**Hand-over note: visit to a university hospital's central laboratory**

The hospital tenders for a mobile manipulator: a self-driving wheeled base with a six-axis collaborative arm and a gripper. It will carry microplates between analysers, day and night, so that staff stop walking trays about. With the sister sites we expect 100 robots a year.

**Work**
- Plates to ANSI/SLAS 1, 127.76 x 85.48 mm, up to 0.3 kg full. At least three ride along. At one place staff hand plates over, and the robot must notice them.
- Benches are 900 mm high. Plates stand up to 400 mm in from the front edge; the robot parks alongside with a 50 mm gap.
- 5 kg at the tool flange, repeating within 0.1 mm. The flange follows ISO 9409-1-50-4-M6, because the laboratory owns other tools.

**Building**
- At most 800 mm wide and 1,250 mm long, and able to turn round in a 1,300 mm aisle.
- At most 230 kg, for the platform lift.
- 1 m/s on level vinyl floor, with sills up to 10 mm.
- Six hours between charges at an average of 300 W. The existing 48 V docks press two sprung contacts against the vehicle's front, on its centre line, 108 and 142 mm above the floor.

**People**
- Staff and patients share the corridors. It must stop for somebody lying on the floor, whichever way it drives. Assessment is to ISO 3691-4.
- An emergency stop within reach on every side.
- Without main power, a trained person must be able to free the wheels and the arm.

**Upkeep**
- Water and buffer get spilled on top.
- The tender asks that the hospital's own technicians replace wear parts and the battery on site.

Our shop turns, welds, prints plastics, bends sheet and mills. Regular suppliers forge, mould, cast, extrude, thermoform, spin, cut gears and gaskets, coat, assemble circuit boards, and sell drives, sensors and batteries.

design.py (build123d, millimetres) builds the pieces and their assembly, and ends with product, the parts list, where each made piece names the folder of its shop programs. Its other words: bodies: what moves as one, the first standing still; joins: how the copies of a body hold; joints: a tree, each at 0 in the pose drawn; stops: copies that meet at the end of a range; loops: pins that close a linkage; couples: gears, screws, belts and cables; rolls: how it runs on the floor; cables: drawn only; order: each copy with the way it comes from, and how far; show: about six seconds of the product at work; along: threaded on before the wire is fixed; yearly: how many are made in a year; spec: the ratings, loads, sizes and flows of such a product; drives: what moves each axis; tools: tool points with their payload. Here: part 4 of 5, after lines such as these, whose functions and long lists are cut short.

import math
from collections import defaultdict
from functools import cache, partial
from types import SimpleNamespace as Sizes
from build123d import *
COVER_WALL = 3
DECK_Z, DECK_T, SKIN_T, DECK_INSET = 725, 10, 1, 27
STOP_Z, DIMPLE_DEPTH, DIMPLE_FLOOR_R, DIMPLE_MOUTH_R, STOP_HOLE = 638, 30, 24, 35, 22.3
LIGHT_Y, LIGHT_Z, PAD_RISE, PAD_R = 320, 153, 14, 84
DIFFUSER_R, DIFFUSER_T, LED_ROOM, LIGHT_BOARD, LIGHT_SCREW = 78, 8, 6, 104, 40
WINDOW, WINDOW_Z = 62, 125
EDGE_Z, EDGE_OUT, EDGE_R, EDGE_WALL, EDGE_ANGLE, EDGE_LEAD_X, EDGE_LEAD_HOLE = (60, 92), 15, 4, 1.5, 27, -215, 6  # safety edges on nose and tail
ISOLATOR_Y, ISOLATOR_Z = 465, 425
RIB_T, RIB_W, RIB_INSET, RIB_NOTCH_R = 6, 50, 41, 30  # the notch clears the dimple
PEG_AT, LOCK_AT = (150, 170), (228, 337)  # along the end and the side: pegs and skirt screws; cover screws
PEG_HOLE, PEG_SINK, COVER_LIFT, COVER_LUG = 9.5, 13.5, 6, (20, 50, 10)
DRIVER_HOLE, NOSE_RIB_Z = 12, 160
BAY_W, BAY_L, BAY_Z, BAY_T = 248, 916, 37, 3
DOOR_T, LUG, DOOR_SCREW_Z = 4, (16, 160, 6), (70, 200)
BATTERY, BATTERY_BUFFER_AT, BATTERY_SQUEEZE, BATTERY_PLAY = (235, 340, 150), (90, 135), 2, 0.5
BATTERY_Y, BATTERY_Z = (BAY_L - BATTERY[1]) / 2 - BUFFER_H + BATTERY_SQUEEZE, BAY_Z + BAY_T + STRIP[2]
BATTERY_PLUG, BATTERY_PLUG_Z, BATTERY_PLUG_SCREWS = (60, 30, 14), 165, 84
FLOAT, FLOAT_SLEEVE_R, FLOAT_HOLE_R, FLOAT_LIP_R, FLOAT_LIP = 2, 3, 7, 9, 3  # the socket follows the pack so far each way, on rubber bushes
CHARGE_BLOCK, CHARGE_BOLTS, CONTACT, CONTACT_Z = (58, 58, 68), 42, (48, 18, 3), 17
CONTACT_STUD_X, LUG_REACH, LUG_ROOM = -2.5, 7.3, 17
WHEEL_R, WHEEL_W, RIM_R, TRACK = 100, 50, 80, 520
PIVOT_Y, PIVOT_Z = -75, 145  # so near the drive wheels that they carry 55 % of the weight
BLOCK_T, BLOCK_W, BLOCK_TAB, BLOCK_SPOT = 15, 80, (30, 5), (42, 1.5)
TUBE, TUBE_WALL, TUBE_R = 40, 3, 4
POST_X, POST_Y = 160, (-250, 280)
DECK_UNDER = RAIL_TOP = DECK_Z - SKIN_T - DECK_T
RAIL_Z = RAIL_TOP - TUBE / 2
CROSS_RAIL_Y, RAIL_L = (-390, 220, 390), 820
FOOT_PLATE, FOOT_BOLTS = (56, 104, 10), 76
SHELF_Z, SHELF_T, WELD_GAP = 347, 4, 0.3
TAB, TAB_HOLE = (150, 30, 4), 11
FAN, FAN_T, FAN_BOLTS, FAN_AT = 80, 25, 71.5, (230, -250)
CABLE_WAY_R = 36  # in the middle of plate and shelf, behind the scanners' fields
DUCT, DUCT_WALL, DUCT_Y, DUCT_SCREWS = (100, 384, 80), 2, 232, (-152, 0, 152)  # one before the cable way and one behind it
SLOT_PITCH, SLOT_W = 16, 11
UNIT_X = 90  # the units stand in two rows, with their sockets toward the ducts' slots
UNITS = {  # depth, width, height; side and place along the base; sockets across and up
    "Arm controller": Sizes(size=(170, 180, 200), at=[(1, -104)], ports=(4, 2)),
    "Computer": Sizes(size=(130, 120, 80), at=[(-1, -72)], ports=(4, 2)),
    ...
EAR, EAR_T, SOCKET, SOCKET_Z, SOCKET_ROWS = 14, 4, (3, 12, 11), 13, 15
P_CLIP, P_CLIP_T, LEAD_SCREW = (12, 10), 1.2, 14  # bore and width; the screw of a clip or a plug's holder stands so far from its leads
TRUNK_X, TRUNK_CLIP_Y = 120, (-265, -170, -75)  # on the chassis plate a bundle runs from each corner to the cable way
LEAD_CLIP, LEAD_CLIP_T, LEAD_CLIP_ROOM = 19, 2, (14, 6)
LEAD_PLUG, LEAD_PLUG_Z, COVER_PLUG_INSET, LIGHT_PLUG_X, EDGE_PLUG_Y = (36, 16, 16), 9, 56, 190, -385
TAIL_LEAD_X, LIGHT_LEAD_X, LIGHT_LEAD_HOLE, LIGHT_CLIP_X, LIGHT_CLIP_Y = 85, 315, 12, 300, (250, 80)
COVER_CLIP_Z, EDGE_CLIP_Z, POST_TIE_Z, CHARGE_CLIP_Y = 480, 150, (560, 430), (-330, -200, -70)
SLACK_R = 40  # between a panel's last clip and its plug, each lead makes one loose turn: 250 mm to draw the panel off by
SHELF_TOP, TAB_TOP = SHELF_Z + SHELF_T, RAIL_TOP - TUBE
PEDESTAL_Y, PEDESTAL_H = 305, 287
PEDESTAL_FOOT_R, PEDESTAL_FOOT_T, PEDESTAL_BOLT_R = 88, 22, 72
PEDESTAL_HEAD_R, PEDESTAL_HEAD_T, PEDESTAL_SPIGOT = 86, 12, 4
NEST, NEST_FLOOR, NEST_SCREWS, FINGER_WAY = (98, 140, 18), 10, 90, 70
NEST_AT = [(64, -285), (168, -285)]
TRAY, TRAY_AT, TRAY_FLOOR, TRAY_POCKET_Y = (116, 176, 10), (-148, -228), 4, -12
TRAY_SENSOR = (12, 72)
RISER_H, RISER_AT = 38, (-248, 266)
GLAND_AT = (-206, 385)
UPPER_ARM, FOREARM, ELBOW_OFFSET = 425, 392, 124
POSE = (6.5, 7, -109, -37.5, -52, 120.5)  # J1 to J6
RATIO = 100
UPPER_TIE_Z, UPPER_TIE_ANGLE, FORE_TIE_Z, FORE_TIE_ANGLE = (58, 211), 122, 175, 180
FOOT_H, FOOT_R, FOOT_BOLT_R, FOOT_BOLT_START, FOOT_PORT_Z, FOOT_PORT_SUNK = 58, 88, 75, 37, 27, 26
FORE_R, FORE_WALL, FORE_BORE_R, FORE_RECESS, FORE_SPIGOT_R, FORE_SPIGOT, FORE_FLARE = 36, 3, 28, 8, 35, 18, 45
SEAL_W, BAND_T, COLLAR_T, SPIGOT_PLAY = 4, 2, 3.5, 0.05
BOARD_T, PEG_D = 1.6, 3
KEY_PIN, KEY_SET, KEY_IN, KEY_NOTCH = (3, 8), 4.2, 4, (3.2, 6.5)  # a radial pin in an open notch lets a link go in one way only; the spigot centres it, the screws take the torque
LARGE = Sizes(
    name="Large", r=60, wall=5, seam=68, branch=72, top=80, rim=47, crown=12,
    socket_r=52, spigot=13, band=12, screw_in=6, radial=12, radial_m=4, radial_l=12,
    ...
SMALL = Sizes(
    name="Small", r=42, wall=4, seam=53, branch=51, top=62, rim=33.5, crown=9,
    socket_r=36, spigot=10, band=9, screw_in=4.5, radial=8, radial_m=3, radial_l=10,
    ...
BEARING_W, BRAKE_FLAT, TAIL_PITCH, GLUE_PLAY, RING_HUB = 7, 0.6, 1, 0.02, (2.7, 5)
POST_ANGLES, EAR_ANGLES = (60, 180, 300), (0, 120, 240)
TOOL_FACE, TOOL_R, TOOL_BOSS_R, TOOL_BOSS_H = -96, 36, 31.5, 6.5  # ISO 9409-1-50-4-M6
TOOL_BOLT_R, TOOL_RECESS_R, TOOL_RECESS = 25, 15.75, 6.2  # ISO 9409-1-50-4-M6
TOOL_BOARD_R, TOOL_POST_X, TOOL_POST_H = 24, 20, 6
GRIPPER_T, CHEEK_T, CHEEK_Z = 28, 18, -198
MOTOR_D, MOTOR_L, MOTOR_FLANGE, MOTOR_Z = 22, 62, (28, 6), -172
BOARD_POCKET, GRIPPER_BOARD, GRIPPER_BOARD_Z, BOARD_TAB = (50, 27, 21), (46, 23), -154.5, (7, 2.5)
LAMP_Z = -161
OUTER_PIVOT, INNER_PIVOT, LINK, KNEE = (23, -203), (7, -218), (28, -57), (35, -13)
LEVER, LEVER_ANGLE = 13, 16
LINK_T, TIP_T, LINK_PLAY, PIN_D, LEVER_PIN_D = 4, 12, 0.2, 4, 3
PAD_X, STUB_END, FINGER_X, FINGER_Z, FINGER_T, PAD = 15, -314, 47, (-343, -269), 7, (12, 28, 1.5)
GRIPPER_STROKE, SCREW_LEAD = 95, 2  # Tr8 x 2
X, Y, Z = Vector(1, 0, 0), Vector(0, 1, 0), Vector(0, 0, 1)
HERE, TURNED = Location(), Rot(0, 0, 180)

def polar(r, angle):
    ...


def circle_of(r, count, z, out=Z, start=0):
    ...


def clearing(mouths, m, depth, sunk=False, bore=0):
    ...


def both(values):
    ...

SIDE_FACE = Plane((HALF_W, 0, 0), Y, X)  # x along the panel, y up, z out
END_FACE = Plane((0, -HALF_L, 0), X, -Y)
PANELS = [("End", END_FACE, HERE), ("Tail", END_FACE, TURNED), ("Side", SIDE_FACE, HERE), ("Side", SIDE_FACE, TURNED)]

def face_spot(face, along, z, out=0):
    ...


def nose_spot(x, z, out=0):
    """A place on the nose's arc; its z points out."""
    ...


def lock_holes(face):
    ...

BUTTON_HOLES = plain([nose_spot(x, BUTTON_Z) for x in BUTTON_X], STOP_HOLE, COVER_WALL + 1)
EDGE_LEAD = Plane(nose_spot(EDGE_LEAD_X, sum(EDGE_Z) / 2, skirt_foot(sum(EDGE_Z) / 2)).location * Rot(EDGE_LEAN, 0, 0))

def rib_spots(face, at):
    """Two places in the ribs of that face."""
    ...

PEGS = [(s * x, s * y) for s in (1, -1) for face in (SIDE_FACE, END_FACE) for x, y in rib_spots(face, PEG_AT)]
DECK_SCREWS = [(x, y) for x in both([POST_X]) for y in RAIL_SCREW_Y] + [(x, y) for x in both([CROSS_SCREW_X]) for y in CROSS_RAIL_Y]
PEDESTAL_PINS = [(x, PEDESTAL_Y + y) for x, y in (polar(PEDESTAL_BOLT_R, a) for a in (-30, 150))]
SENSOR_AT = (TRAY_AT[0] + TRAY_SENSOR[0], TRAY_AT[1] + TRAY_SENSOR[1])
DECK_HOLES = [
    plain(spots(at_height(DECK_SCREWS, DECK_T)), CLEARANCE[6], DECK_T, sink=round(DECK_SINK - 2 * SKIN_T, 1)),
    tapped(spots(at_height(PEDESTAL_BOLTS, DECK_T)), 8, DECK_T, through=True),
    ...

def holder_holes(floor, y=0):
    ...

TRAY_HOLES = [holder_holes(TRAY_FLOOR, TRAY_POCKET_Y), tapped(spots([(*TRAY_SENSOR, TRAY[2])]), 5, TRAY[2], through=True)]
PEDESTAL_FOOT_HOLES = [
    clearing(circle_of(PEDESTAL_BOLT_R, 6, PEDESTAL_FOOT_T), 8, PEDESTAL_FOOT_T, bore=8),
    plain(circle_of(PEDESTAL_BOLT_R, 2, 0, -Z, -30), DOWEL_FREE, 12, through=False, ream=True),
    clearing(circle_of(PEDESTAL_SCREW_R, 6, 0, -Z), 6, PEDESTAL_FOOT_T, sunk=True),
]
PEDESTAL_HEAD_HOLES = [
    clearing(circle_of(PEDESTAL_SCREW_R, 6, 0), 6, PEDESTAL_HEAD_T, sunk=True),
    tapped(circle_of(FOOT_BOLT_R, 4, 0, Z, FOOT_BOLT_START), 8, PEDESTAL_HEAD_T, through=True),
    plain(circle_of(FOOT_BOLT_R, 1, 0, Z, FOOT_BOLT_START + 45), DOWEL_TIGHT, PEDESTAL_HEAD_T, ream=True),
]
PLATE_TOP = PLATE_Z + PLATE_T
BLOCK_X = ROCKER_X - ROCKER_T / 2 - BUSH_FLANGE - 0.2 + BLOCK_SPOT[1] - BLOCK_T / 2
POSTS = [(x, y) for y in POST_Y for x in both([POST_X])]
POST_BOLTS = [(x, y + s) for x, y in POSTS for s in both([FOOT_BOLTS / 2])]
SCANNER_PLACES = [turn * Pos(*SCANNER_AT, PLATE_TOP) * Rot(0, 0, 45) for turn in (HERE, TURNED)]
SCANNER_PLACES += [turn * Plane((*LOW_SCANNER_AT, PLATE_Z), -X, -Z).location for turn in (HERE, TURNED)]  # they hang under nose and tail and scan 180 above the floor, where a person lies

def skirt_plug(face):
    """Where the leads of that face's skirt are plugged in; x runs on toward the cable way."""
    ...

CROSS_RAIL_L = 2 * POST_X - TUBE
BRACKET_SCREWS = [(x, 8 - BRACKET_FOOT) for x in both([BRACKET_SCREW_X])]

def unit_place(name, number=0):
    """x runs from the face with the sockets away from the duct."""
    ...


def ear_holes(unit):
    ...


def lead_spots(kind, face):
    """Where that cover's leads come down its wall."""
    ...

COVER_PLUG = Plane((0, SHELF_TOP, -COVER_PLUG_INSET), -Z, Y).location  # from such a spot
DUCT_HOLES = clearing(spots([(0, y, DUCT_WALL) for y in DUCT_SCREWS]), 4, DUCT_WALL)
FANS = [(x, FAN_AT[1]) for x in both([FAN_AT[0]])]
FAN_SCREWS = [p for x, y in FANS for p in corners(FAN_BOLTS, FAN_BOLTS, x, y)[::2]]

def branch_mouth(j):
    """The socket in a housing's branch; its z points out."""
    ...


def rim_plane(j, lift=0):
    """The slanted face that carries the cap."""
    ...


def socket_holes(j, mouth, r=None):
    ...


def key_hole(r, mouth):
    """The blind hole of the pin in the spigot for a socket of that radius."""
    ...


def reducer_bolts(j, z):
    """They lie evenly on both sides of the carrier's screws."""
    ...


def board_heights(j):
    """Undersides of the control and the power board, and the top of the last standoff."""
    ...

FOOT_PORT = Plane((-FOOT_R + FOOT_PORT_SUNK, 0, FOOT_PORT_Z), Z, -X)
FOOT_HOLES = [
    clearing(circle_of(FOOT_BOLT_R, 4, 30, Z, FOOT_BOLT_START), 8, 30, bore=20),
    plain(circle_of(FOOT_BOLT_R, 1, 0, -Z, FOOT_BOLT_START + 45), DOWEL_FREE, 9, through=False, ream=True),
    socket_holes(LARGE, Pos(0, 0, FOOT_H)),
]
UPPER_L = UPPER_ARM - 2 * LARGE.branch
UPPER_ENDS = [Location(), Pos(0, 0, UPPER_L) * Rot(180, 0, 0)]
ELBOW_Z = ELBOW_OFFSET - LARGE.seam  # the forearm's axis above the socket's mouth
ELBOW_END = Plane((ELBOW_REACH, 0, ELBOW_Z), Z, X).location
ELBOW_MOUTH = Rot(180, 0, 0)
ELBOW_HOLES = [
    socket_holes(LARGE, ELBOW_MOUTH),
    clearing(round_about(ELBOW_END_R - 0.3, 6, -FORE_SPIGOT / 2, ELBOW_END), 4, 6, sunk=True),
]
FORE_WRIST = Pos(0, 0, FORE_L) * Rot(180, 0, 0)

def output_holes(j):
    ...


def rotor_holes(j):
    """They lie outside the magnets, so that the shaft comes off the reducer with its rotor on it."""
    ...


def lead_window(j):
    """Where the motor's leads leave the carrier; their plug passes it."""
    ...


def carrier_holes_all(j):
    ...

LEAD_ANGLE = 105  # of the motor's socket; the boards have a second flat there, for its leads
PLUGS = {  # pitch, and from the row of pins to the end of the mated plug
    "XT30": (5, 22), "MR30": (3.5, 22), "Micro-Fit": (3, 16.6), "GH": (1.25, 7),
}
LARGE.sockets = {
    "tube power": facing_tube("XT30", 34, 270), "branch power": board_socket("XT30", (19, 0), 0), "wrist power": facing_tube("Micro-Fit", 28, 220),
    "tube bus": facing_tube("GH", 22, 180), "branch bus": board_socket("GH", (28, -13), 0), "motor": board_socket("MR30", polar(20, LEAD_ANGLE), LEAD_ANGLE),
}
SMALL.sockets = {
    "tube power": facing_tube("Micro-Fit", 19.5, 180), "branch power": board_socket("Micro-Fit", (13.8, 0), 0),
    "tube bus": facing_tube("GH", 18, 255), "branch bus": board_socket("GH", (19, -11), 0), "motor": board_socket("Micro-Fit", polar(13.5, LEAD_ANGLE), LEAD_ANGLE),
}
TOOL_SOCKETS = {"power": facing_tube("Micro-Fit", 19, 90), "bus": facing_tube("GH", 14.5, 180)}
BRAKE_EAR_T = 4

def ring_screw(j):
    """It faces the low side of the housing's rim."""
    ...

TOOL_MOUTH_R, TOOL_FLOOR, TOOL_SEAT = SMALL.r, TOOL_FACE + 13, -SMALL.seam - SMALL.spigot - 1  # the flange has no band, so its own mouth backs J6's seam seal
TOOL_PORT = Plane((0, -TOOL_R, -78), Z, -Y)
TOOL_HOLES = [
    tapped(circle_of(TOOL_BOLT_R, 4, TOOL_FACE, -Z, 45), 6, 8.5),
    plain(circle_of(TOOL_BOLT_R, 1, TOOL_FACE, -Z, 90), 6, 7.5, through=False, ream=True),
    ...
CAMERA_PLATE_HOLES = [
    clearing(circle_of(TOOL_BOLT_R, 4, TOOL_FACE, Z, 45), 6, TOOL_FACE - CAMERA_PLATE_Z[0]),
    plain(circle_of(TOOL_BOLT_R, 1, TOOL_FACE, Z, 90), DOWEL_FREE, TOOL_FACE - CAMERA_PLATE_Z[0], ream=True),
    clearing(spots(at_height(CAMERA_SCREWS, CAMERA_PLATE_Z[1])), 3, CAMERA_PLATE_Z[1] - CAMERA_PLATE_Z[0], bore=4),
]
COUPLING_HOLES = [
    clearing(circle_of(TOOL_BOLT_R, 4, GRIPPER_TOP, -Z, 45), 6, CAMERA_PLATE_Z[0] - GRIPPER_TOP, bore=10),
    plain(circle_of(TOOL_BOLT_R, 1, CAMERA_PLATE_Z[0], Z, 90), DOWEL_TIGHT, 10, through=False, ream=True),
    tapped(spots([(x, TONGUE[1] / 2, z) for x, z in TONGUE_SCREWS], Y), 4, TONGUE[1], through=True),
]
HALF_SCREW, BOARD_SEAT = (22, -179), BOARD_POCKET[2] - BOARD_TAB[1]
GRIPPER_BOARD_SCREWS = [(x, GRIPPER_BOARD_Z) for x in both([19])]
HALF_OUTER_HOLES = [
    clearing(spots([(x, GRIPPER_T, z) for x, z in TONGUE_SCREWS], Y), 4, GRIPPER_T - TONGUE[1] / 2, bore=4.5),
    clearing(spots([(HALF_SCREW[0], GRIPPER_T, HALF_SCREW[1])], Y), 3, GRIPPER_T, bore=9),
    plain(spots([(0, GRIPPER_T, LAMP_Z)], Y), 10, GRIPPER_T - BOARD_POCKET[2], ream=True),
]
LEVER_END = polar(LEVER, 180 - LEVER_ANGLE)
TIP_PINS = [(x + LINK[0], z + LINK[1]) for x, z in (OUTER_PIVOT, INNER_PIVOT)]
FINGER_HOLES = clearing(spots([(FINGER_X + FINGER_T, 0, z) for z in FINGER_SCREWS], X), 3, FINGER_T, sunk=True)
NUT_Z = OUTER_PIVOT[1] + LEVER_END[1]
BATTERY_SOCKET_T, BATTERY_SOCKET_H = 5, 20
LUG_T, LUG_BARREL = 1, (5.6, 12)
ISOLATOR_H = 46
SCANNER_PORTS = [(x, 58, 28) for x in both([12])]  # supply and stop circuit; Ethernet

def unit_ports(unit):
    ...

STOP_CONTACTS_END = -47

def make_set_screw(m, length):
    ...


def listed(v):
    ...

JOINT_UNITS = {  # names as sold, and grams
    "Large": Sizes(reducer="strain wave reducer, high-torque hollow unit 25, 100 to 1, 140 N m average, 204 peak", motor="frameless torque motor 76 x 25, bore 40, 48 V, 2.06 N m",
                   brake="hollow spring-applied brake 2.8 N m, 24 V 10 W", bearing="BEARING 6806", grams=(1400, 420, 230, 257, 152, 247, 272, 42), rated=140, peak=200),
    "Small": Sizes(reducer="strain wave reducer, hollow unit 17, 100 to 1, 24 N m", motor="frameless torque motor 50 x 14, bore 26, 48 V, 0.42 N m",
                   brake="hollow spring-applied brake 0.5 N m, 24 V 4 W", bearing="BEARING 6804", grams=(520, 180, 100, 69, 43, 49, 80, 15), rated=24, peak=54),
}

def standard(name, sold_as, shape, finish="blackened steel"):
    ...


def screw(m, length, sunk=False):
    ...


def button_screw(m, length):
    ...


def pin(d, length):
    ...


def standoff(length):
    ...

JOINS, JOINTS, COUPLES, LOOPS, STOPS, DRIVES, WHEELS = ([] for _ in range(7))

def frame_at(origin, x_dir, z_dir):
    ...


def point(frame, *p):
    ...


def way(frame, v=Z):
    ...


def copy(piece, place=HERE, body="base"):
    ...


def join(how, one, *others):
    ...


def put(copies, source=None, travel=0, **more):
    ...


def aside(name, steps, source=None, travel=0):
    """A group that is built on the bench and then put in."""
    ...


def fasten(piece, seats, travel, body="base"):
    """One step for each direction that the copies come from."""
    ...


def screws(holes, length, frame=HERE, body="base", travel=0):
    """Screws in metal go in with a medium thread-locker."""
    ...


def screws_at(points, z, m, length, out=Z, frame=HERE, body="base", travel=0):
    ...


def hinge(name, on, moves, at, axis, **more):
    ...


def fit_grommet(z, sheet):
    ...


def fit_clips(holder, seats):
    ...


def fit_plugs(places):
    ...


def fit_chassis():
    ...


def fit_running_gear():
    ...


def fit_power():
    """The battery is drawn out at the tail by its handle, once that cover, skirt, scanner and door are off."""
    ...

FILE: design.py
def fit_frame():
    feet = [copy("Post foot", Pos(x, y, PLATE_TOP)) for x, y in POSTS]
    posts = [copy("Post", Pos(x, y, PLATE_TOP + FOOT_PLATE[2])) for x, y in POSTS]
    shelf = copy("Shelf", Pos(0, 0, SHELF_Z))
    rails = [copy("Long rail", frame_at((x, RAIL_L / 2, RAIL_Z), X, -Y)) for x in both([POST_X])]
    cross = [copy("Cross rail", frame_at((-CROSS_RAIL_L / 2, y, RAIL_Z), Y, X)) for y in CROSS_RAIL_Y]
    tabs = [copy("Cover tab", Pos(x, y, TAB_TOP - TAB[2]) * Rot(0, 0, turn)) for (x, y), turn in zip(PEGS, (0, 0, -90, -90, 180, 180, 90, 90))]
    seats = [turn * mouth.offset(-COVER_WALL - 0.1).location for _, face, turn in PANELS for mouth in lock_holes(face).mouths]
    lugs = [copy("Cover lug", frame_at(seat.position - COVER_LUG[2] / 2 * Z, way(seat).cross(Z), Z)) for seat in seats]
    join("weld", shelf, *lugs)
    for (x, _), foot, post in zip(POSTS, feet, posts):
        join("weld", post, foot, shelf, rails[x < 0])
    for rail, s in zip(rails, (1, -1)):
        join("weld", rail, *cross, *(tab for tab, (x, _) in zip(tabs, PEGS) if x * s > 0))
    bench = put(shelf) + put(lugs, Z, 20) + put(posts, Z, 120) + put(feet, -Z, 20) + put(rails, Z, 20) + put(cross, Z, 60)
    for k, source in enumerate((X, -Y, -X, Y)):
        bench += put(tabs[2 * k : 2 * k + 2], source, 220)
    nuts = [copy("Rivet nut", Pos(x, y, RAIL_TOP)) for x, y in DECK_SCREWS]
    for nut, (x, y) in zip(nuts, DECK_SCREWS):
        join("crimp", nut, rails[x < 0] if abs(x) == POST_X else cross[CROSS_RAIL_Y.index(y)])
    bench += put(nuts, Z, 20) + screws_at(PEGS, TAB_TOP, 5, 8)  # the heads of these screws are the covers' pegs
    bench += fit_clips(posts[1], [frame_at((*SENSOR_DROP, z), Z, Y) for z in POST_TIE_Z])
    steps = aside("frame", bench, Z, 100) + screws_at(POST_BOLTS, PLATE_TOP + FOOT_PLATE[2], 6, 16, travel=130) + fit_grommet(SHELF_Z, SHELF_T)
    for z in POST_TIE_Z:
        tie = copy("Post tie", Pos(*POSTS[3], z))
        join("tie", tie, posts[3])
        steps += put(tie, in_place="tied")
    return steps


def fit_units():
    ducts = [Pos(0, y, SHELF_TOP) for y in both([DUCT_Y])]
    steps = []
    for place in ducts:
        steps += put(copy("Duct", place), Z, 100) + screws(DUCT_HOLES, 6, place)
    for name, unit in UNITS.items():
        for k in range(len(unit.at)):
            place, inside_posts = unit_place(name, k), UNIT_X + unit.size[0] + EAR < POST_X - TUBE / 2
            steps += put(copy(name, place), path=[listed(200 * Z)] if inside_posts else [listed(2 * COVER_LUG[2] * Z), listed(300 * way(place, X))])
            steps += screws_at(ear_holes(unit), EAR_T, 4, 8, Z, place, travel=unit.size[2] + 10)
    steps += fit_plugs([turn * spot * COVER_PLUG for kind, face, turn in PANELS for spot in lead_spots(kind, face)])
    steps += put([copy("Duct lid", place) for place in ducts], Z, 100)
    for x, y in FANS:
        steps += put(copy("Fan", Pos(x, y, SHELF_TOP)), X * math.copysign(1, x), 200)
    bracket = Pos(0, ISOLATOR_Y, SHELF_TOP)
    switch = put(copy("Isolator bracket", bracket)) + put(copy("Isolator", ISOLATOR_FRAME), Y, 20) + screws_at([(x, 0) for x in both([CHARGE_BOLTS / 2])], ISOLATOR_H, 4, 50, Z, ISOLATOR_FRAME)
    steps += aside("isolator", switch, Y, 150) + screws_at(BRACKET_SCREWS, DOOR_T, 4, 8, Z, bracket)
    return steps + screws_at(FAN_SCREWS, SHELF_TOP + FAN_T, 4, 30)


def fit_stop_button(frame):
    out = way(frame)
    button, head, nut, contacts = (copy(name, frame) for name in ("Stop button", "Stop head", "Stop nut", "Stop contacts"))
    return put([button, head], out, 60) + put(nut, -out, 40) + put(contacts, -out, 40)


def fit_button(frame, kind):
    """Its nut bears with its rim on the curved cover."""
    out, sag = way(frame), 0.2
    collar, cap, contacts = (copy(f"{kind} {name}", frame) for name in ("collar", "cap", "contacts"))
    return put([collar, cap], out, 60) + put(copy(f"{kind} nut", frame * Pos(0, 0, -sag)), -out, 40) + put(contacts, -out, 40)


def fit_light(frame):
    diffuser, board = copy("Diffuser", frame), frame * Pos(0, 0, -DIFFUSER_T - BOARD_T)
    steps = put(diffuser, -way(frame), 70) + put(copy("Light board", board), -way(frame), 70)
    return diffuser, steps + screws_at([(x, 0) for x in both([LIGHT_SCREW])], 0, 3, 8, -Z, board)


def rib_of(face, panel):
    return f"{'Side' if face is SIDE_FACE else 'End'} {panel} rib"


def fit_skirts():
    """A skirt's rib lies on the chassis plate; its screws are driven through the shelf. A second rib backs each end skirt on its door."""
    steps = []
    for kind, face, turn in PANELS:
        out, panel = way(turn, face.z_dir), copy(f"{kind} skirt", turn)
        ribs = [copy(rib_of(face, "skirt"), turn * Pos(0, 0, z)) for z in ([PLATE_TOP] if face is SIDE_FACE else [PLATE_TOP, NOSE_RIB_Z])]
        join("glue", panel, *ribs)
        bench = put(panel)
        for frame in LIGHT_FRAMES if face is SIDE_FACE else []:
            diffuser, light = fit_light(turn * frame)
            join("glue", panel, diffuser)
            bench += light
        if face is END_FACE:
            edge = copy("Safety edge", turn)
            join("glue", panel, edge)
            bench += put(edge, out, 100) + fit_clips(panel, [turn * wall_clip(nose_spot(EDGE_LEAD_X, 0).location, EDGE_CLIP_Z)])
        bench += put(ribs, -out, 120)
        if face is SIDE_FACE:
            bench += fit_clips(ribs[0], [turn * frame_at((LIGHT_CLIP_X, y, PLATE_TOP + RIB_T), Y, Z) for y in both(LIGHT_CLIP_Y)])
        seats = [turn * Pos(*at, PLATE_TOP + RIB_T) for at in rib_spots(face, PEG_AT)]
        steps += aside(panel.lower(), bench, out, 150) + put([copy("Large washer", seat) for seat in seats], path=[listed(60 * Z), listed(150 * out)])
        steps += put([copy(screw(5, 12), seat * Pos(0, 0, 1)) for seat in seats], path=[listed(160 * Z), listed(150 * out)])
    return steps


def fit_covers():
    """A cover hangs on two pegs and is locked by two screws from outside, so that it comes off with the robot on its wheels and deck and arm in place."""
    steps, lock = [], button_screw(4, 12)
    for kind, face, turn in PANELS:
        out = way(turn, face.z_dir)
        panel, ribs = copy(f"{kind} cover", turn), [copy(rib_of(face, "cover"), turn * Pos(0, 0, z)) for z in (SHELF_TOP, TAB_TOP + 0.5)]
        join("glue", panel, *ribs)
        bench = put(panel) + put(ribs, -out, 120) + fit_stop_button(turn * stop_frame(face))
        for frame, (control, _) in zip(BUTTON_FRAMES, TAIL_CONTROLS) if kind == "Tail" else []:
            bench += fit_button(frame, control)
        bench += fit_clips(panel, [turn * wall_clip(spot, COVER_CLIP_Z) for spot in lead_spots(kind, face)])
        steps += [{"group": panel.lower(), "steps": bench}, *put("@" + panel.lower(), path=[listed(COVER_LIFT * Z), listed(150 * out)])]
        steps += fasten(lock, [turn * mouth.location for mouth in lock_holes(face).mouths], 20)
    return steps


def fit_deck():
    under = Pos(0, 0, DECK_UNDER)
    deck, sheet, seal = copy("Deck", under), copy("Deck skin", Pos(0, 0, DECK_Z - SKIN_T)), copy("Deck seal")
    dowels = [copy(pin(6, 20), Pos(x, y, DECK_Z - 10)) for x, y in PEDESTAL_PINS]
    join("glue", deck, sheet, seal)
    join("press", deck, *dowels)
    steps = put(deck, Z, 30) + put(sheet, Z, 20) + put(seal, Z, 20) + screws(DECK_HOLES[0], 25, under * Pos(0, 0, SKIN_T))
    steps += put(dowels, Z, 20) + put(copy("Deck gland", Pos(*GLAND_AT, DECK_Z)), Z, 30)
    for at in NEST_AT:
        steps += put(copy("Nest", Pos(*at, DECK_Z)), Z, 40) + screws(holder_holes(NEST_FLOOR), 20, Pos(*at, DECK_Z))
    tray, riser = Pos(*TRAY_AT, DECK_Z), Pos(*RISER_AT, DECK_Z)
    holder = copy("Tray", tray)
    steps += put(holder, Z, 40) + screws(TRAY_HOLES[0], 12, tray) + put(copy("Plate sensor", tray * Pos(*TRAY_SENSOR, TRAY[2])), Z, 30)
    steps += put(copy("Riser", riser), Z, 40) + put(copy("Black nest", riser * Pos(0, 0, RISER_H)), Z, 20) + screws(holder_holes(NEST_FLOOR), 60, riser * Pos(0, 0, RISER_H))
    plate = copy("Microplate", tray * Pos(0, TRAY_POCKET_Y, TRAY_FLOOR))
    join("rests", plate, holder)
    return steps + put(plate, Z, 60)


def fit_pedestal():
    low = Pos(0, PEDESTAL_Y, DECK_Z)
    foot, tube, head = copy("Pedestal foot", low), copy("Pedestal tube", low * Pos(0, 0, PEDESTAL_FOOT_T)), copy("Pedestal head", FOOT_FRAME)
    dowel = copy(pin(6, 20), FOOT_FRAME * Pos(*polar(FOOT_BOLT_R, FOOT_BOLT_START + 45), -PEDESTAL_HEAD_T))
    join("press", head, dowel)
    bench = put(tube) + put(foot, -Z, 20) + screws(PEDESTAL_FOOT_HOLES[2], 35, low)
    steps = aside("pedestal", bench, Z, 80) + screws(PEDESTAL_FOOT_HOLES[0], 25, low, travel=PEDESTAL_H)  # the head comes after these bolts, as it overhangs them
    steps += put(head, Z, 20) + screws(PEDESTAL_HEAD_HOLES[0], 25, FOOT_FRAME) + put(dowel, Z, 20)
    steps += put(copy("Arm foot", FOOT_FRAME), Z, 20) + screws(FOOT_HOLES[0], 20, FOOT_FRAME)
    return steps + [step for piece in ("Foot socket", "Foot plug") for step in fasten(piece, [FOOT_FRAME * FOOT_PORT.location], 40)]


# ---------------------------------------------------------------- arm
def fit_key(link, r, mouth, body):
    """The radial pin of a spigot."""
    seat = key_hole(r, mouth).mouths[0].offset(-KEY_SET).location
    key = copy(pin(*KEY_PIN), seat, body)
    join("press", link, key)
    return put(key, way(seat), 15)


def joint_bench(axis):
    """One joint, built from its reducer outward. It comes apart again in the reverse order: no wear part lies behind a glued one."""
    j, case, out, up = axis.size, axis.case, axis.out, way(axis.case)
    unit, spinning = JOINT_UNITS[j.name], f"{axis.name} rotor"
    fixed, driven, turning = (lambda name, frame=frame, body=body: copy(f"{j.name} {name}", frame, body) for frame, body in ((case, axis.case_body), (out, axis.out_body), (case, spinning)))
    reducer = [fixed("reducer"), driven("reducer output"), turning("wave generator")]
    shaft, rotor, flange, tube = turning("rotor shaft"), turning("rotor"), driven("output flange"), driven("cable tube")
    carrier, stator = fixed("motor carrier"), [fixed("stator"), fixed("windings")]
    seat = case * Pos(0, 0, j.bearing_z)
    bush, bearing, brake = turning("support bush"), [turning("bearing inner ring", seat), fixed("bearing outer ring", seat)], [fixed("brake"), turning("brake disc")]
    rings = turning("motor encoder ring"), driven("output encoder ring", case)
    join("glue", shaft, rotor)
    join("press", shaft, bush, bearing[0])
    seal = driven("seam seal")
    join("press", flange, seal)
    join("glue", tube, flange)
    join("glue", carrier, stator[0])
    lead_hole = case * lead_window(j).location
    lead_bush = fixed("lead bush", lead_hole)
    join("press", carrier, lead_bush)
    steps = put(reducer) + aside(f"{axis.name} shaft", put(shaft) + put(rotor, up, 70), up, 20) + screws(rotor_holes(j), 10, case, spinning, 80) + put(fixed("housing"), up, 130)
    steps += screws(clearing(reducer_bolts(j, j.seat - j.flange_t), j.bolt_m, 0), j.bolt_l, case, axis.case_body, 30)
    output = put(flange) + fit_key(flange, j.socket_r, out * Pos(0, 0, -j.seam), axis.out_body) + put(tube, -up, 145) + put(seal, up, 135)
    steps += aside(f"{axis.name} flange", output, -up, 145) + screws(output_holes(j), j.out_l, out, axis.out_body)
    steps += aside(f"{axis.name} stator", put(carrier) + put(stator, -up, 50) + put(lead_bush, way(lead_hole), 10), up, 100) + screws(carrier_holes_all(j)[0], j.carrier_l, case, axis.case_body, 100)
    steps += put(bush, up, 40) + put(bearing, up, 60) + put(fixed("wave washer"), up, 60) + put(brake, up, 60)
    steps += screws(clearing(circle_of(j.post_r, 3, j.end_z + BRAKE_EAR_T, Z, EAR_ANGLES[0]), 3, 0), 10, case, axis.case_body, 60) + put(rings[0], up, 40) + put(rings[1], up, 40)
    grub = standard("Set screw M3x3", "ISO4026 M3x3", partial(make_set_screw, 3, 3))
    steps += fasten(grub, [case * ring_screw(j).mouths[0].offset(2.5 - RING_HUB[0]).location], 15, axis.out_body)
    control, power, _ = board_heights(j)
    for length, z, board, level in zip(j.posts, (j.end_z, control + BOARD_T, power + BOARD_T), ("control board", "power board", None), (control, power, None)):
        steps += fasten(standoff(length), [case * Pos(*polar(j.post_r, a), z) for a in POST_ANGLES], 50, axis.case_body)
        if board:
            steps += put(fixed(board, case * Pos(0, 0, level)), up, 30)
    s = -1 if axis.case_moves else 1
    on, moves = (axis.case_body, axis.out_body)[::s]
    hinge(axis.name, on, moves, case.position, up, range=[limit - axis.angle for limit in axis.limits])
    hinge(spinning, axis.case_body, spinning, case.position, up)
    COUPLES.append({"follows": spinning, "drive": axis.name, "ratio": -s * RATIO, "between": [reducer[2], reducer[1]], "unit": True})
    DRIVES.append({"joint": axis.name, "by": [stator[0], rotor], "rated": unit.rated, "peak": unit.peak, "speed": 180, "brake": True})
    return steps


def close_socket(j, mouth, body):
    """The radial screws of a socket and the band that covers them."""
    return screws(socket_holes(j, HERE), j.radial_l, mouth, body) + put(copy(f"{j.name} band", mouth, body), in_place="opened")


def fit_cap(axis):
    """The caps come last, when all leads are plugged in."""
    j, case, body, up = axis.size, axis.case, axis.case_body, way(axis.case)
    steps = put(copy(f"{j.name} gasket", case * rim_plane(j).location, body), up, 60) + put(copy(f"{j.name} cap", case, body), up, 60)
    return steps + screws_at([polar(j.post_r, a) for a in POST_ANGLES], board_heights(j)[2] + 2, 3, 6, Z, case, body, 15)


def fit_arm():
    j1, j2, j3, j4, j5, j6 = AXES
    steps = []
    for axis in (j1, j2):
        steps += aside(axis.name, joint_bench(axis), way(axis.case), 40) + close_socket(LARGE, axis.out * Pos(0, 0, -LARGE.seam), axis.out_body)
    upper = copy("Upper arm", UPPER_FRAME, "upper arm")
    bench = put(upper) + [step for mouth in UPPER_ENDS for step in fit_key(upper, LARGE.socket_r, UPPER_FRAME * mouth, "upper arm")]
    steps += aside("upper arm tube", bench, way(UPPER_FRAME), 40) + close_socket(LARGE, UPPER_FRAME, "upper arm")
    steps += aside(j3.name, joint_bench(j3), way(UPPER_FRAME), 40) + close_socket(LARGE, j3.case * branch_mouth(LARGE), "upper arm")
    steps += put(copy("Elbow", ELBOW_FRAME, "forearm"), way(ELBOW_FRAME), 40) + close_socket(LARGE, ELBOW_FRAME * ELBOW_MOUTH, "forearm")
    fore = copy("Forearm", FORE_FRAME, "forearm")
    bench = put(fore) + fit_key(fore, FORE_SPIGOT_R, FORE_FRAME, "forearm") + fit_key(fore, SMALL.socket_r, FORE_FRAME * FORE_WRIST, "forearm")
    steps += aside("forearm tube", bench, way(FORE_FRAME), 40) + screws(ELBOW_HOLES[1], 8, ELBOW_FRAME, "forearm")
    steps += aside(j4.name, joint_bench(j4), way(FORE_FRAME), 30) + close_socket(SMALL, j4.case * branch_mouth(SMALL), "forearm")
    for before, axis in ((j4, j5), (j5, j6)):
        steps += aside(axis.name, joint_bench(axis), -way(before.case), 30) + close_socket(SMALL, axis.case * branch_mouth(SMALL), axis.case_body)
    for link, piece, frames, body in ((upper, "Upper arm tie", UPPER_TIES, "upper arm"), (fore, "Forearm tie", [FORE_TIE], "forearm")):
        for frame in frames:
            tie = copy(piece, frame, body)
            join("tie", tie, link)
            steps += put(tie, in_place="tied")
    return steps


# ---------------------------------------------------------------- tool
def link_angle(opening):
    """The links' angle from the tool's axis when the pads are that far apart."""
    return math.degrees(math.asin((LINK[0] - PAD_X + opening / 2) / math.hypot(*LINK)))


def screw_turn(opening):
    lever = math.radians(180 - LEVER_ANGLE + link_angle(opening) - link_angle(2 * PAD_X))
    return round((LEVER_END[1] - LEVER * math.sin(lever)) / SCREW_LEAD * 360)


def fit_gripper():
    back, across = way(TOOL, -Y), way(TOOL, Y)
    on_pins = lambda frame, x, z, y: frame * frame_at((x, y, z), X, -Y)  # z toward the second half
    front, rear = copy("Gripper half", TOOL, "tool"), copy("Gripper half", TOOL * TURNED, "tool")
    inserts = [copy("Lamp lens", TOOL * HALF_OUTER_HOLES[2].mouths[0].location, "tool"), copy("Grommet", GROMMET_FRAME, "tool")]
    pivots = [copy(pin(PIN_D, 30), on_pins(TOOL, s * x, z, 15), "tool") for x, z in (OUTER_PIVOT, INNER_PIVOT) for s in (1, -1)]
    join("press", front, inserts[0], *pivots)
    join("press", rear, inserts[1])
    steps = put(front) + put(inserts[0], across, 15) + put(copy("Gripper board", GRIPPER_BOARD_FRAME, "tool"), back, 30)
    steps += screws_at([(x, 0) for x, _ in GRIPPER_BOARD_SCREWS], BOARD_T, 2.5, 5, Z, GRIPPER_BOARD_FRAME, "tool", 30) + put(pivots, back, 40)
    near, far, pins, tips, fingers = [], [], [], [], []
    for (side, s), turn in zip(SIDES, (HERE, TURNED)):
        frame, tip = TOOL * turn, f"{side} fingertip"
        for kind, (x, z), ends in (("Outer", OUTER_PIVOT, ((LINK, PIN_D), (LEVER_END, LEVER_PIN_D))), ("Inner", INNER_PIVOT, ((LINK, PIN_D),))):
            body = f"{side} {kind.lower()} link"
            plates = [copy(f"{kind} link", on_pins(frame, x, z, y), body) for y in (TIP_T / 2 + LINK_PLAY + LINK_T, -TIP_T / 2 - LINK_PLAY)][::s]
            near.append(plates[0])
            far.append(plates[1])
            for (u, v), d in ends:
                pins.append(copy(pin(d, 20), on_pins(frame, x + u, z + v, 10), body))
                join("press", pins[-1], *plates)
            hinge(body, "tool", body, point(frame, x, 0, z), way(frame, -Y))
        hinge(tip, f"{side} outer link", tip, point(frame, TIP_PINS[0][0], 0, TIP_PINS[0][1]), way(frame, -Y))
        LOOPS.append({"between": [f"{side} inner link", tip], "at": listed(point(frame, TIP_PINS[1][0], 0, TIP_PINS[1][1])), "axis": listed(back)})
        LOOPS.append({"between": ["drive nut", f"{side} outer link"], "type": "slot", "at": listed(point(frame, OUTER_PIVOT[0] + LEVER_END[0], 0, NUT_Z)), "axis": listed(back), "along": listed(way(TOOL, X))})
        stub, finger = copy("Fingertip", frame, tip), copy("Finger", frame, tip)
        pads = [copy("Finger pad", frame * frame_at((x, 0, z + PAD[1] / 2 + 1), Y, -X), tip) for x, z in ((PAD_X + PAD[2], STUB_END), (FINGER_X, FINGER_Z[0]))]
        join("glue", stub, pads[0])
        join("glue", finger, pads[1])
        tips += aside(tip, put(stub) + put(pads[0], way(frame, -X), 20) + put(finger, way(frame, X), 10) + screws(FINGER_HOLES, 12, frame, tip) + put(pads[1], way(frame, -X), 10), back, 40)
    drive, nut = [copy("Gripper motor", TOOL, "tool"), copy("Gripper screw", TOOL, "lead screw")], copy("Drive nut", TOOL * Pos(0, 0, NUT_Z), "drive nut")
    thrust = [copy("Thrust shaft ring", TOOL, "lead screw"), copy("Thrust seat ring", TOOL, "tool")]
    spindle = put(drive) + put(thrust, -way(TOOL), 45) + put(nut, -way(TOOL), 35)
    steps += put(near, back, 40) + put(pins, back, 40) + tips + aside("gripper drive", spindle, back, 50) + put(far, back, 20)
    steps += aside("rear half", put(rear) + put(inserts[1], back, 15), back, 30)
    for turn in (HERE, TURNED):
        steps += screws(HALF_OUTER_HOLES[1], 25, TOOL * turn, "tool")
    turns = [screw_turn(0), screw_turn(GRIPPER_STROKE)]
    hinge("gripper", "tool", "lead screw", point(TOOL, 0, 0, MOTOR_Z), way(TOOL), range=turns)
    JOINTS.append({"name": "drive nut", "type": "slide", "on": "tool", "moves": "drive nut", "at": listed(point(TOOL, 0, 0, NUT_Z)), "axis": listed(way(TOOL))})
    COUPLES.append({"follows": "drive nut", "drive": "gripper", "ratio": -SCREW_LEAD / 360, "between": [nut, drive[1]]})
    DRIVES.append({"joint": "gripper", "by": drive, "rated": 0.29, "peak": 0.73, "speed": round((turns[1] - turns[0]) / 0.9)})  # 40 and 100 N at each jaw
    return steps


def fit_tool():
    down = -way(TOOL)
    flange, coupling = copy("Tool flange", TOOL, "tool"), copy("Coupling", TOOL, "tool")
    dowel = copy(pin(6, 20), TOOL * Pos(0, TOOL_BOLT_R, TOOL_FACE - 14.5), "tool")
    join("press", coupling, dowel)
    bench = put(flange) + fasten("Tool socket", [TOOL * TOOL_PORT.offset(-0.6).location], 20, "tool") + fasten(standoff(TOOL_POST_H), [TOOL * mouth.location for mouth in TOOL_HOLES[4].mouths], 40, "tool")
    bench += put(copy("Tool board", TOOL_BOARD_FRAME, "tool"), -down, 30) + screws_at([(x, 0) for x in both([TOOL_POST_X])], BOARD_T, 3, 6, Z, TOOL_BOARD_FRAME, "tool", 30)
    steps = aside("tool flange", bench, down, 30) + screws(TOOL_HOLES[2], SMALL.radial_l + BAND_T, TOOL, "tool")
    camera = put(copy("Camera plate", TOOL, "tool")) + put(copy("Camera", TOOL, "tool"), down, 10) + screws(CAMERA_PLATE_HOLES[2], 12, TOOL, "tool")
    steps += aside("camera", camera, down, 40) + aside("coupling", put(coupling) + put(dowel, -down, 20), down, 40) + screws(COUPLING_HOLES[0], 30, TOOL, "tool")
    steps += aside("gripper", fit_gripper(), down, 30)
    return steps + [step for turn in (HERE, TURNED) for step in screws(HALF_OUTER_HOLES[0], 20, TOOL * turn, "tool")]


def stop_frame(face):
    return face_spot(face, 0, STOP_Z, -DIMPLE_DEPTH).location


def wall_clip(spot, z):
    """A clip's seat inside a panel, for upright leads; its tape takes up the wall's curve."""
    return spot * frame_at((0, z, -COVER_WALL - 0.08), Y, -Z)


def arm_axis(name, size, case, out, case_body, out_body, angle, limit=180, middle=0, case_moves=False):
    """The bare joints could go twice as far; the controller keeps them to the half turn each way that the outside cables allow."""
    return Sizes(name=name, size=size, case=case, out=out, case_body=case_body, out_body=out_body, angle=angle, limits=(middle - limit, middle + limit), case_moves=case_moves)


SIDES = (("left", 1), ("right", -1))
NOSE_DOOR = frame_at((0, -BAY_L / 2, 0), X, -Y)
CHARGE_FRAME = NOSE_DOOR * Pos(0, WINDOW_Z, DOOR_T)
CONTACT_FRAMES = [CHARGE_FRAME * Pos(0, y, CHARGE_BLOCK[2]) for y in both([CONTACT_Z])]
BULKHEAD_FRAME = frame_at((0, BATTERY_Y - BATTERY[1] / 2, 0), X, -Y)
BATTERY_SOCKET_FRAME = BULKHEAD_FRAME * Pos(0, BATTERY_PLUG_Z, DOOR_T + FLOAT_LIP)
BLOCK_FRAMES = [frame_at((s * (BLOCK_X - BLOCK_T / 2), PIVOT_Y, PIVOT_Z), s * Y, s * X) for _, s in SIDES]
ISOLATOR_FRAME = frame_at((0, ISOLATOR_Y, ISOLATOR_Z), Z, Y)
BUTTON_FRAMES = [TURNED * mouth.location for mouth in BUTTON_HOLES.mouths]
WHEEL_RELEASE, ARM_RELEASE = ("Release relay", 0), ("Release relay", 1)
TAIL_CONTROLS = [("Button", ("Power manager",)), ("Button", ("Safety controller",)), ("Wheel key", WHEEL_RELEASE), ("Arm key", ARM_RELEASE), ("Button", ARM_RELEASE)]
SENSOR_DROP = (POSTS[1][0], POSTS[1][1] + TUBE / 2)
LIGHT_FRAMES = [face_spot(SIDE_FACE, y, LIGHT_Z, PAD_RISE - COVER_WALL).location for y in both([LIGHT_Y])]

FOOT_FRAME = Pos(0, PEDESTAL_Y, DECK_Z + PEDESTAL_H)
OUT_1 = FOOT_FRAME * Pos(0, 0, FOOT_H + LARGE.seam)
CASE_1 = OUT_1 * Rot(0, 0, 180 + POSE[0])
OUT_2 = CASE_1 * branch_mouth(LARGE) * Pos(0, 0, LARGE.seam)
CASE_2 = OUT_2 * Rot(0, 0, POSE[1])
UPPER_FRAME = CASE_2 * branch_mouth(LARGE)
CASE_3 = CASE_2 * Pos(UPPER_ARM, 0, 0) * TURNED
OUT_3 = CASE_3 * Rot(0, 0, 180 + POSE[2])
ELBOW_FRAME = OUT_3 * Pos(0, 0, -LARGE.seam) * ELBOW_MOUTH

FORE_FRAME = ELBOW_FRAME * ELBOW_END
CASE_4 = ELBOW_FRAME * frame_at((FOREARM, 0, ELBOW_Z), -X, Z)
NEXT_WRIST = frame_at((0, 0, -SMALL.seam - SMALL.branch), Z, X)
OUT_4 = CASE_4 * Rot(0, 0, POSE[3])
CASE_5 = OUT_4 * NEXT_WRIST
OUT_5 = CASE_5 * Rot(0, 0, POSE[4])
CASE_6 = OUT_5 * NEXT_WRIST
TOOL = CASE_6 * Rot(0, 0, POSE[5])
AXES = [
    arm_axis("J1", LARGE, CASE_1, OUT_1, "shoulder", "base", POSE[0], case_moves=True),
    arm_axis("J2", LARGE, CASE_2, OUT_2, "upper arm", "shoulder", POSE[1], case_moves=True),
    arm_axis("J3", LARGE, CASE_3, OUT_3, "upper arm", "forearm", POSE[2], 165),
    arm_axis("J4", SMALL, CASE_4, OUT_4, "forearm", "wrist 1", POSE[3]),
    arm_axis("J5", SMALL, CASE_5, OUT_5, "wrist 1", "wrist 2", POSE[4]),
    arm_axis("J6", SMALL, CASE_6, TOOL, "wrist 2", "tool", POSE[5], middle=POSE[5]),
]
TOOL_BOARD_FRAME = TOOL * Pos(0, 0, TOOL_FLOOR + TOOL_POST_H)
GRIPPER_BOARD_FRAME = TOOL * frame_at((0, BOARD_SEAT, GRIPPER_BOARD_Z), X, -Y)
GROMMET_FRAME = TOOL * frame_at((0, -GRIPPER_T, LAMP_Z), -X, -Y)
UPPER_TIES = [UPPER_FRAME * Pos(0, 0, z) * Rot(0, 0, UPPER_TIE_ANGLE) for z in UPPER_TIE_Z]
FORE_TIE = FORE_FRAME * Pos(0, 0, FORE_TIE_Z) * Rot(0, 0, FORE_TIE_ANGLE)

ORDER = fit_chassis() + fit_running_gear() + fit_power() + fit_frame() + fit_units() + fit_skirts() + fit_deck() + fit_covers() + fit_pedestal() + fit_arm() + fit_tool()
ORDER += [step for axis in AXES for step in fit_cap(axis)]


# ================================================================ cables
CABLES = []
BEND, THIN, ABREAST = 3.4, 4, 4.5  # radius of a bend, in diameters; a control lead, and its pitch in a clip or plug
RED, BLACK_LEAD, GREY, ORANGE, YELLOW, ETHERNET = (f"{colour} rubber" for colour in ("red", "black", "grey", "orange", "yellow", "blue"))
IN_CLIP = LEAD_CLIP_T + LEAD_CLIP_ROOM[1] / 2
PLUG_Z = BOARD_T + 2.4  # of the leads, above a board's underside
used_ports = defaultdict(set)


def stations(d, corners):
    """Straight runs between the corners, each a body and a point, with a round bend at each."""
    bodies, points = [body for body, _ in corners], [Vector(p) for _, p in corners]
    runs = [(b - a).normalized() for a, b in zip(points, points[1:])]
    found = [(bodies[0], points[0], runs[0])]
    for body, p, a, b in zip(bodies[1:], points[1:], runs, runs[1:]):
        reach = BEND * d * math.tan(math.radians(a.get_angle(b)) / 2)
        found += [(body, p - a * reach, a), (body, p + b * reach, b)]
    found.append((bodies[-1], points[-1], runs[-1]))
    return found[:1] + [s for before, s in zip(found, found[1:]) if (s[1] - before[1]).length > 0.3]


def hanging(before, points, after):
    """A free curve from one station through the points to the next station."""
    row = [before[1], *(Vector(p) for _, p in points), after[1]]
    return [(body, p, ((p - a).normalized() + (b - p).normalized()).normalized()) for (body, _), a, p, b in zip(points, row, row[1:], row[2:])]


def cable(d, finish, through):
    CABLES.append({"d": d, "finish": finish, "through": [[body, listed(p), listed(heading)] for body, p, heading in through]})


def on(body, frame, *points):
    return [(body, point(frame, *p)) for p in points]


def port(unit, number=0, k=None):
    """A unit's socket: the next free one, if none is named."""
    if k is None:
        k = min(set(range(math.prod(UNITS[unit].ports))) - used_ports[unit, number])
    used_ports[unit, number].add(k)
    return on("base", unit_place(unit, number), unit_ports(UNITS[unit])[k])


def cabinet(d, start, end):
    """Two runs, joined along the ducts; one that ends beside them goes in by a slot."""
    a, b = start[-1][1], end[-1][1]
    in_line = abs(a.X) < DUCT[0] / 2
    x = a.X if in_line else (DUCT[0] / 2 - DUCT_WALL - BEND * d) * (len(CABLES) % 9 / 4 - 1)
    inside = [("base", (x, SLOT_PITCH * round(p.Y / SLOT_PITCH), p.Z)) for p in (a, b)]
    return start + inside[in_line:] + end[::-1]


def lead(d, finish, start, end):
    cable(d, finish, stations(d, cabinet(d, start, end)))


def two_leads(start, end):
    for finish, s in ((RED, -1), (BLACK_LEAD, 1)):
        lead(1.5, finish, *([(body, p + s * Z) for body, p in run] for run in (start, end)))


def riser(at, z, turn=HERE):
    """A place in the cable way, from that height up through the shelf."""
    return on("base", turn, (*at, z), (*at, SHELF_TOP + DUCT[2] / 2))


def trunk(turn, side, d, k):
    """The k-th lead of a bundle on the chassis plate, through its clips and up the cable way."""
    u, v = polar((P_CLIP[0] - d) / 2 - 0.1, 210 + 120 * k)
    x, z = side * TRUNK_X + u, PLATE_TOP + P_CLIP_T + P_CLIP[0] / 2 + v
    return on("base", turn, (x, TRUNK_CLIP_Y[0] - 25, z), (x, TRUNK_CLIP_Y[-1] + 25, z)) + riser(polar(CABLE_WAY_R - 10, 270 + side * (30 + 15 * k)), z, turn)


def tether(finish, loose, to_centre, rest, plug, place):
    """A panel's lead as far as its plug, with the loose turn between two runs; gives the start of the fixed lead behind the plug."""
    mouth, tail = (on("base", plug, (x, place, LEAD_PLUG_Z)) for x in (0, LEAD_PLUG[0]))
    first, last = stations(THIN, loose), stations(THIN, rest + mouth)
    start, ahead, end = first[-1][1], first[-1][2] * to_centre.length, last[0][1]
    turn = [("base", start + (end - start) * k / 4 + to_centre + radius) for k, radius in enumerate((ahead, to_centre, -ahead), 1)]
    cable(THIN, finish, first + hanging(first[-1], turn, last[0]) + last)
    return tail


def wire_power():
    socket = lambda x, y, z=0: on("base", BATTERY_SOCKET_FRAME, (x, y, BATTERY_SOCKET_H + z))
    isolator = lambda y: on("base", ISOLATOR_FRAME, (0, y, 0), (0, y, -25))
    lead(8, RED, socket(-14, 4) + riser((-14, 12), BATTERY_PLUG_Z + 4), port("Fuse holder"))
    lead(8, RED, isolator(-12), port("Fuse holder"))
    lead(8, RED, isolator(12), port("Power terminal"))
    lead(8, BLACK_LEAD, socket(14, 4) + riser((14, 12), BATTERY_PLUG_Z + 4), port("Power terminal"))
    lead(THIN, GREY, socket(0, 8) + riser((0, 20), BATTERY_PLUG_Z + 8), port("Computer"))
    for frame, finish, x in zip(CONTACT_FRAMES, (RED, BLACK_LEAD), both([3.5])):
        u, floor = CONTACT_STUD_X + LUG_REACH, BAY_Z + BAY_T + IN_CLIP
        run = on("base", frame, (u, 0, -LUG_BARREL[1]), (u, 0, -1.5 * CHARGE_BLOCK[2])) + on("base", HERE, (x, CHARGE_CLIP_Y[0] - 30, floor), (x, CHARGE_CLIP_Y[-1] + 30, floor))
        cable(5, finish, stations(5, run + socket(x, -8, 30) + socket(x, -8)))
    lead(7, ORANGE, port("Power terminal"), port("Power manager"))
    lead(7, ORANGE, port("Power manager"), port("Converter"))
    lead(7, ORANGE, port("Converter"), port("Control terminal"))
    lead(8, RED, port("Power terminal"), port("Contactor", 0))
    lead(8, RED, port("Contactor", 0), port("Contactor", 1, 1))
    lead(8, RED, port("Contactor", 1, 0), port("Drive terminal"))
    lead(8, BLACK_LEAD, port("Power terminal"), port("Drive terminal"))
    for k in (1, 0):
        lead(8, RED, port("Contactor", 1, k), port("Precharge unit"))
    lead(9, ORANGE, port("Drive terminal"), port("Arm controller"))
    for k, (side, s) in enumerate(SIDES):
        lead(9, ORANGE, port("Drive terminal"), port("Wheel driver", k))
        for d, finish, x, at in ((5, GREY, 48, (4, -10)), (7, ORANGE, 72, (12, -2))):  # their two bends give 20 mm, and the motor moves 4
            motor = on(f"{side} rocker", HERE, (s * x, 0, WHEEL_R + 30), (s * x, 0, WHEEL_R + 15 + x))
            lead(d, finish, motor + riser((s * at[0], at[1]), WHEEL_R + 15 + x), port("Wheel driver", k))


def wire_covers():
    wall, plug_z = -COVER_WALL - IN_CLIP, SHELF_TOP + LEAD_PLUG_Z
    for kind, face, turn in PANELS:
        controls = [(frame, unit) for frame, (_, unit) in zip(BUTTON_FRAMES, TAIL_CONTROLS) if kind == "Tail"] + [(turn * stop_frame(face), ("Safety controller",))]
        for k, (frame, unit) in enumerate(controls):
            spot, u, side = turn * lead_spots(kind, face)[k // 3], ABREAST * (k % 3 - 1) * (kind == "Tail"), 1 if k > 2 else -1
            loose = on("base", frame, (5, -19, STOP_CONTACTS_END + 7), (5, COVER_CLIP_Z + 45 - frame.position.Z, STOP_CONTACTS_END + 7))
            loose += on("base", spot, (u, COVER_CLIP_Z + 20, wall), (u, COVER_CLIP_Z - 60, wall))
            rest = on("base", spot, (u, COVER_CLIP_Z - 60, wall - 12), (u, plug_z, wall - 12))
            run = tether(YELLOW, loose, way(spot, (side * SLACK_R - u) * X), rest, spot * COVER_PLUG, -u)
            if kind == "Tail":
                run += on("base", spot * COVER_PLUG, (LEAD_PLUG[0] + 22, -u, LEAD_PLUG_Z))
            lead(THIN, YELLOW, run, port(*unit))


def wire_skirts():
    level = PLATE_TOP + RIB_T + IN_CLIP
    for turn in (HERE, TURNED):
        for frame, s in zip(LIGHT_FRAMES, (1, -1)):
            board, y = point(frame, 0, 0, -DIFFUSER_T - BOARD_T), s * ABREAST / 2
            loose = on("base", turn, board, (LIGHT_LEAD_X, board.Y, board.Z), (LIGHT_LEAD_X, board.Y, level + 3), (LIGHT_CLIP_X, s * (LIGHT_CLIP_Y[0] + 20), level), (LIGHT_CLIP_X, y, level),
                       (LIGHT_CLIP_X - 50, y, level))
            run = tether(GREY, loose, way(turn, s * SLACK_R * Y), on("base", turn, (LIGHT_CLIP_X - 50, y, level + 5)), turn * skirt_plug(SIDE_FACE), -y)
            lead(THIN, GREY, run + riser((CABLE_WAY_R - 10, y), PLATE_TOP + LEAD_PLUG_Z, turn), port("Control terminal"))
        spot, plug = turn * nose_spot(EDGE_LEAD_X, 0).location, turn * skirt_plug(END_FACE)
        loose = on("base", turn, EDGE_LEAD.origin, EDGE_LEAD.offset(-18).origin) + on("base", spot, *[(0, z, -COVER_WALL - IN_CLIP) for z in (EDGE_CLIP_Z - 25, level)])
        top, corner = loose[-1][1], point(plug, -30, 0, level - PLATE_TOP)
        middle = top + 0.7 * (corner - top)
        run = tether(YELLOW, loose + [("base", middle)], SLACK_R * Z.cross(corner - top).normalized(), on("base", HERE, middle + 5 * Z, corner), plug, 0)
        lead(THIN, YELLOW, run + trunk(turn, -1, THIN, 2), port("Safety controller"))


def wire_scanners():
    for place, turn, side in zip(SCANNER_PLACES, (HERE, TURNED) * 2, (1, 1, -1, -1)):
        for k, (d, finish, unit) in enumerate(((6, YELLOW, "Safety controller"), (5, ETHERNET, "Network switch"))):
            ahead, via = (22, (TRUNK_X, -330, PLATE_TOP + 28)) if side > 0 else (42, (35 - TRUNK_X, -335, PLATE_TOP + 9))
            start = on("base", place, SCANNER_PORTS[k], Vector(SCANNER_PORTS[k]) + ahead * Y) + on("base", turn, Vector(via) + (6 * k - 3) * X)
            lead(d, finish, start + trunk(turn, side, d, k), port(unit))


def wire_controls():
    drivers = [("Wheel driver", k) for k in range(2)]
    for unit in [*drivers, ("Computer",), ("Safety controller",), ("Network switch",), ("Arm controller",), ("Standby battery",)]:
        lead(THIN, GREY, port("Control terminal"), port(*unit))
    for unit in ("Computer", "Safety controller", "Arm controller"):
        lead(5, ETHERNET, port("Network switch"), port(unit))
    lead(THIN, GREY, port("Computer"), port("Power manager"))
    lead(THIN, GREY, port("Computer"), port("Wheel driver", 0))
    lead(THIN, GREY, port("Wheel driver", 0), port("Wheel driver", 1))
    two_leads(port("Computer"), port("Speaker"))
    for unit in [("Arm controller",), *drivers, WHEEL_RELEASE, ARM_RELEASE, ("Contactor", 0), ("Contactor", 1), ("Precharge unit",)]:
        lead(THIN, YELLOW, port("Safety controller"), port(*unit))
    for relay, released in ((ARM_RELEASE, [("Arm controller",)]), (WHEEL_RELEASE, drivers)):
        for unit in [("Standby battery",), *released]:
            lead(THIN, GREY, port(*relay), port(*unit))
    x, y = SENSOR_DROP[0], SENSOR_DROP[1] + IN_CLIP
    for fan in FANS:
        two_leads(on("base", HERE, (fan[0] - math.copysign(FAN / 2, fan[0]), y, SHELF_TOP + 7)), port("Control terminal"))
    drop = on("base", HERE, (*SENSOR_AT, DECK_Z), (*SENSOR_AT, TAB_TOP - 15), (x, y, POST_TIE_Z[0] + 30), (x, y, SHELF_TOP + SOCKET_Z))
    lead(3, GREY, drop, port("Computer"))


def in_plug(socket, place, z):
    """A core runs straight from its contact to the plug's end; place counts pitches from the plug's middle."""
    pitch, length = PLUGS[socket.plug]
    return [point(socket.place, ahead, place * pitch, z + PLUG_Z) for ahead in (length / 3, length)]


def wire_trunk(k, finish):
    """One of the two 48 V cores or, third, the bus: it runs from board to board, and each length but the upper arm's passes one hollow joint."""
    kind, place = ("bus", 0) if k == 2 else ("power", 0.5 - k)
    size = lambda j: j.bus_d if kind == "bus" else j.core_d
    run = lambda j, corners: cable(size(j), finish, stations(size(j), corners))

    def through_tube(axis, side="tube", out_lane=None):
        """From the socket that faces the tube, down to the output's face."""
        j, lane = axis.size, axis.size.lanes[k]
        contact, start = in_plug(j.sockets[f"{side if kind == 'power' else 'tube'} {kind}"], place, board_heights(j)[1])
        return on(axis.case_body, axis.case, contact, start, (*lane, start.Z), (*lane, j.end_z)) + on(axis.out_body, axis.out, (*(out_lane or lane), j.out_z))

    def to_branch(axis, toward):
        """From the socket at the board's flat, down inside the wall until it is in line with a point beyond the branch."""
        j, goal = axis.size, point(axis.case.inverse(), toward)
        (start, _), r = in_plug(j.sockets[f"branch {kind}"], place, board_heights(j)[1]), j.r - j.wall - size(j) / 2 - 0.2
        return on(axis.case_body, axis.case, start, (math.sqrt(r**2 - start.Y**2), start.Y, start.Z), (r, goal.Y, goal.Z))

    j1, j2, j3, j4, j5, j6 = AXES
    u, v = LARGE.lanes[k]
    run(LARGE, through_tube(j1) + on("base", FOOT_FRAME, (u, v, FOOT_PORT_Z + u), (FOOT_PORT.origin.X + 8, v, FOOT_PORT_Z + u)))
    middle = point(UPPER_FRAME, u, v, UPPER_L / 2)
    run(LARGE, to_branch(j2, middle) + to_branch(j3, middle)[::-1])
    bend = on("forearm", ELBOW_FRAME, (u, -v, ELBOW_Z - u))
    for tube, axis in ((through_tube(j2), j1), (through_tube(j3, "wrist") + bend, j4), (through_tube(j4), j5), (through_tube(j5), j6)):
        run(axis.size, tube + to_branch(axis, tube[-1][1])[::-1])
    end, _ = in_plug(TOOL_SOCKETS[kind], place, TOOL_FLOOR + TOOL_POST_H)
    turn = point(TOOL_SOCKETS[kind].place, PLUGS[TOOL_SOCKETS[kind].plug][1] + BEND * size(SMALL), place * PLUGS[TOOL_SOCKETS[kind].plug][0], end.Z)
    run(SMALL, through_tube(j6, out_lane=(turn.X, turn.Y)) + on("tool", TOOL, turn, end))


def wire_arm():
    for k, finish in enumerate((RED, BLACK_LEAD, GREY)):
        wire_trunk(k, finish)
    socket = point(TOOL_PORT.offset(-0.6).location, 0, 0, -9) - 0.6 * Z
    cable(2, GREY, stations(2, on("tool", TOOL, socket, (0, 3 - TOOL_LEAD_Y, socket.Z))))
    for axis in AXES:
        j, body = axis.size, axis.case_body
        control, power, _ = board_heights(j)
        d, z, socket = j.motor_d, j.stack[1] + (j.coil + 1) / 2, j.sockets["motor"]
        r = min(j.r - j.wall - 1.2, j.board_r + 4)
        for place in (-1, 0, 1):
            x, end = -place * (d + 0.1), in_plug(socket, place, power)[0]
            turn = point(Rot(0, 0, LEAD_ANGLE), r, place * PLUGS[socket.plug][0], end.Z)
            cable(d, ORANGE, stations(d, on(body, axis.case, (x, j.stator_r - 2, z), (x, r, z), turn, end)))
        frame, z = axis.case * Rot(0, 0, BRAKE_LEAD_ANGLE), j.end_z + j.brake_t / 2
        cable(1.5, RED, stations(1.5, on(body, frame, (j.brake_r, 0, z), (j.brake_r + 9, 0, z), (j.brake_r + 9, 0, control))))
        cable(1.5, GREY, stations(1.5, on(body, axis.case * Rot(0, 0, RIBBON_ANGLE), (j.post_r + 4, 0, control + BOARD_T), (j.post_r + 4, 0, power))))
    for use, d, finish in (("motor", 2, ORANGE), ("Hall sensors", 1.5, GREY)):
        x, y = GRIPPER_PLUGS[use]
        cable(d, finish, stations(d, on("tool", GRIPPER_BOARD_FRAME, (x, y, GRIPPER_PLUG_H), (x, y, BOARD_SEAT), (math.copysign(MOTOR_D / 2 - 1, x), y, BOARD_SEAT))))
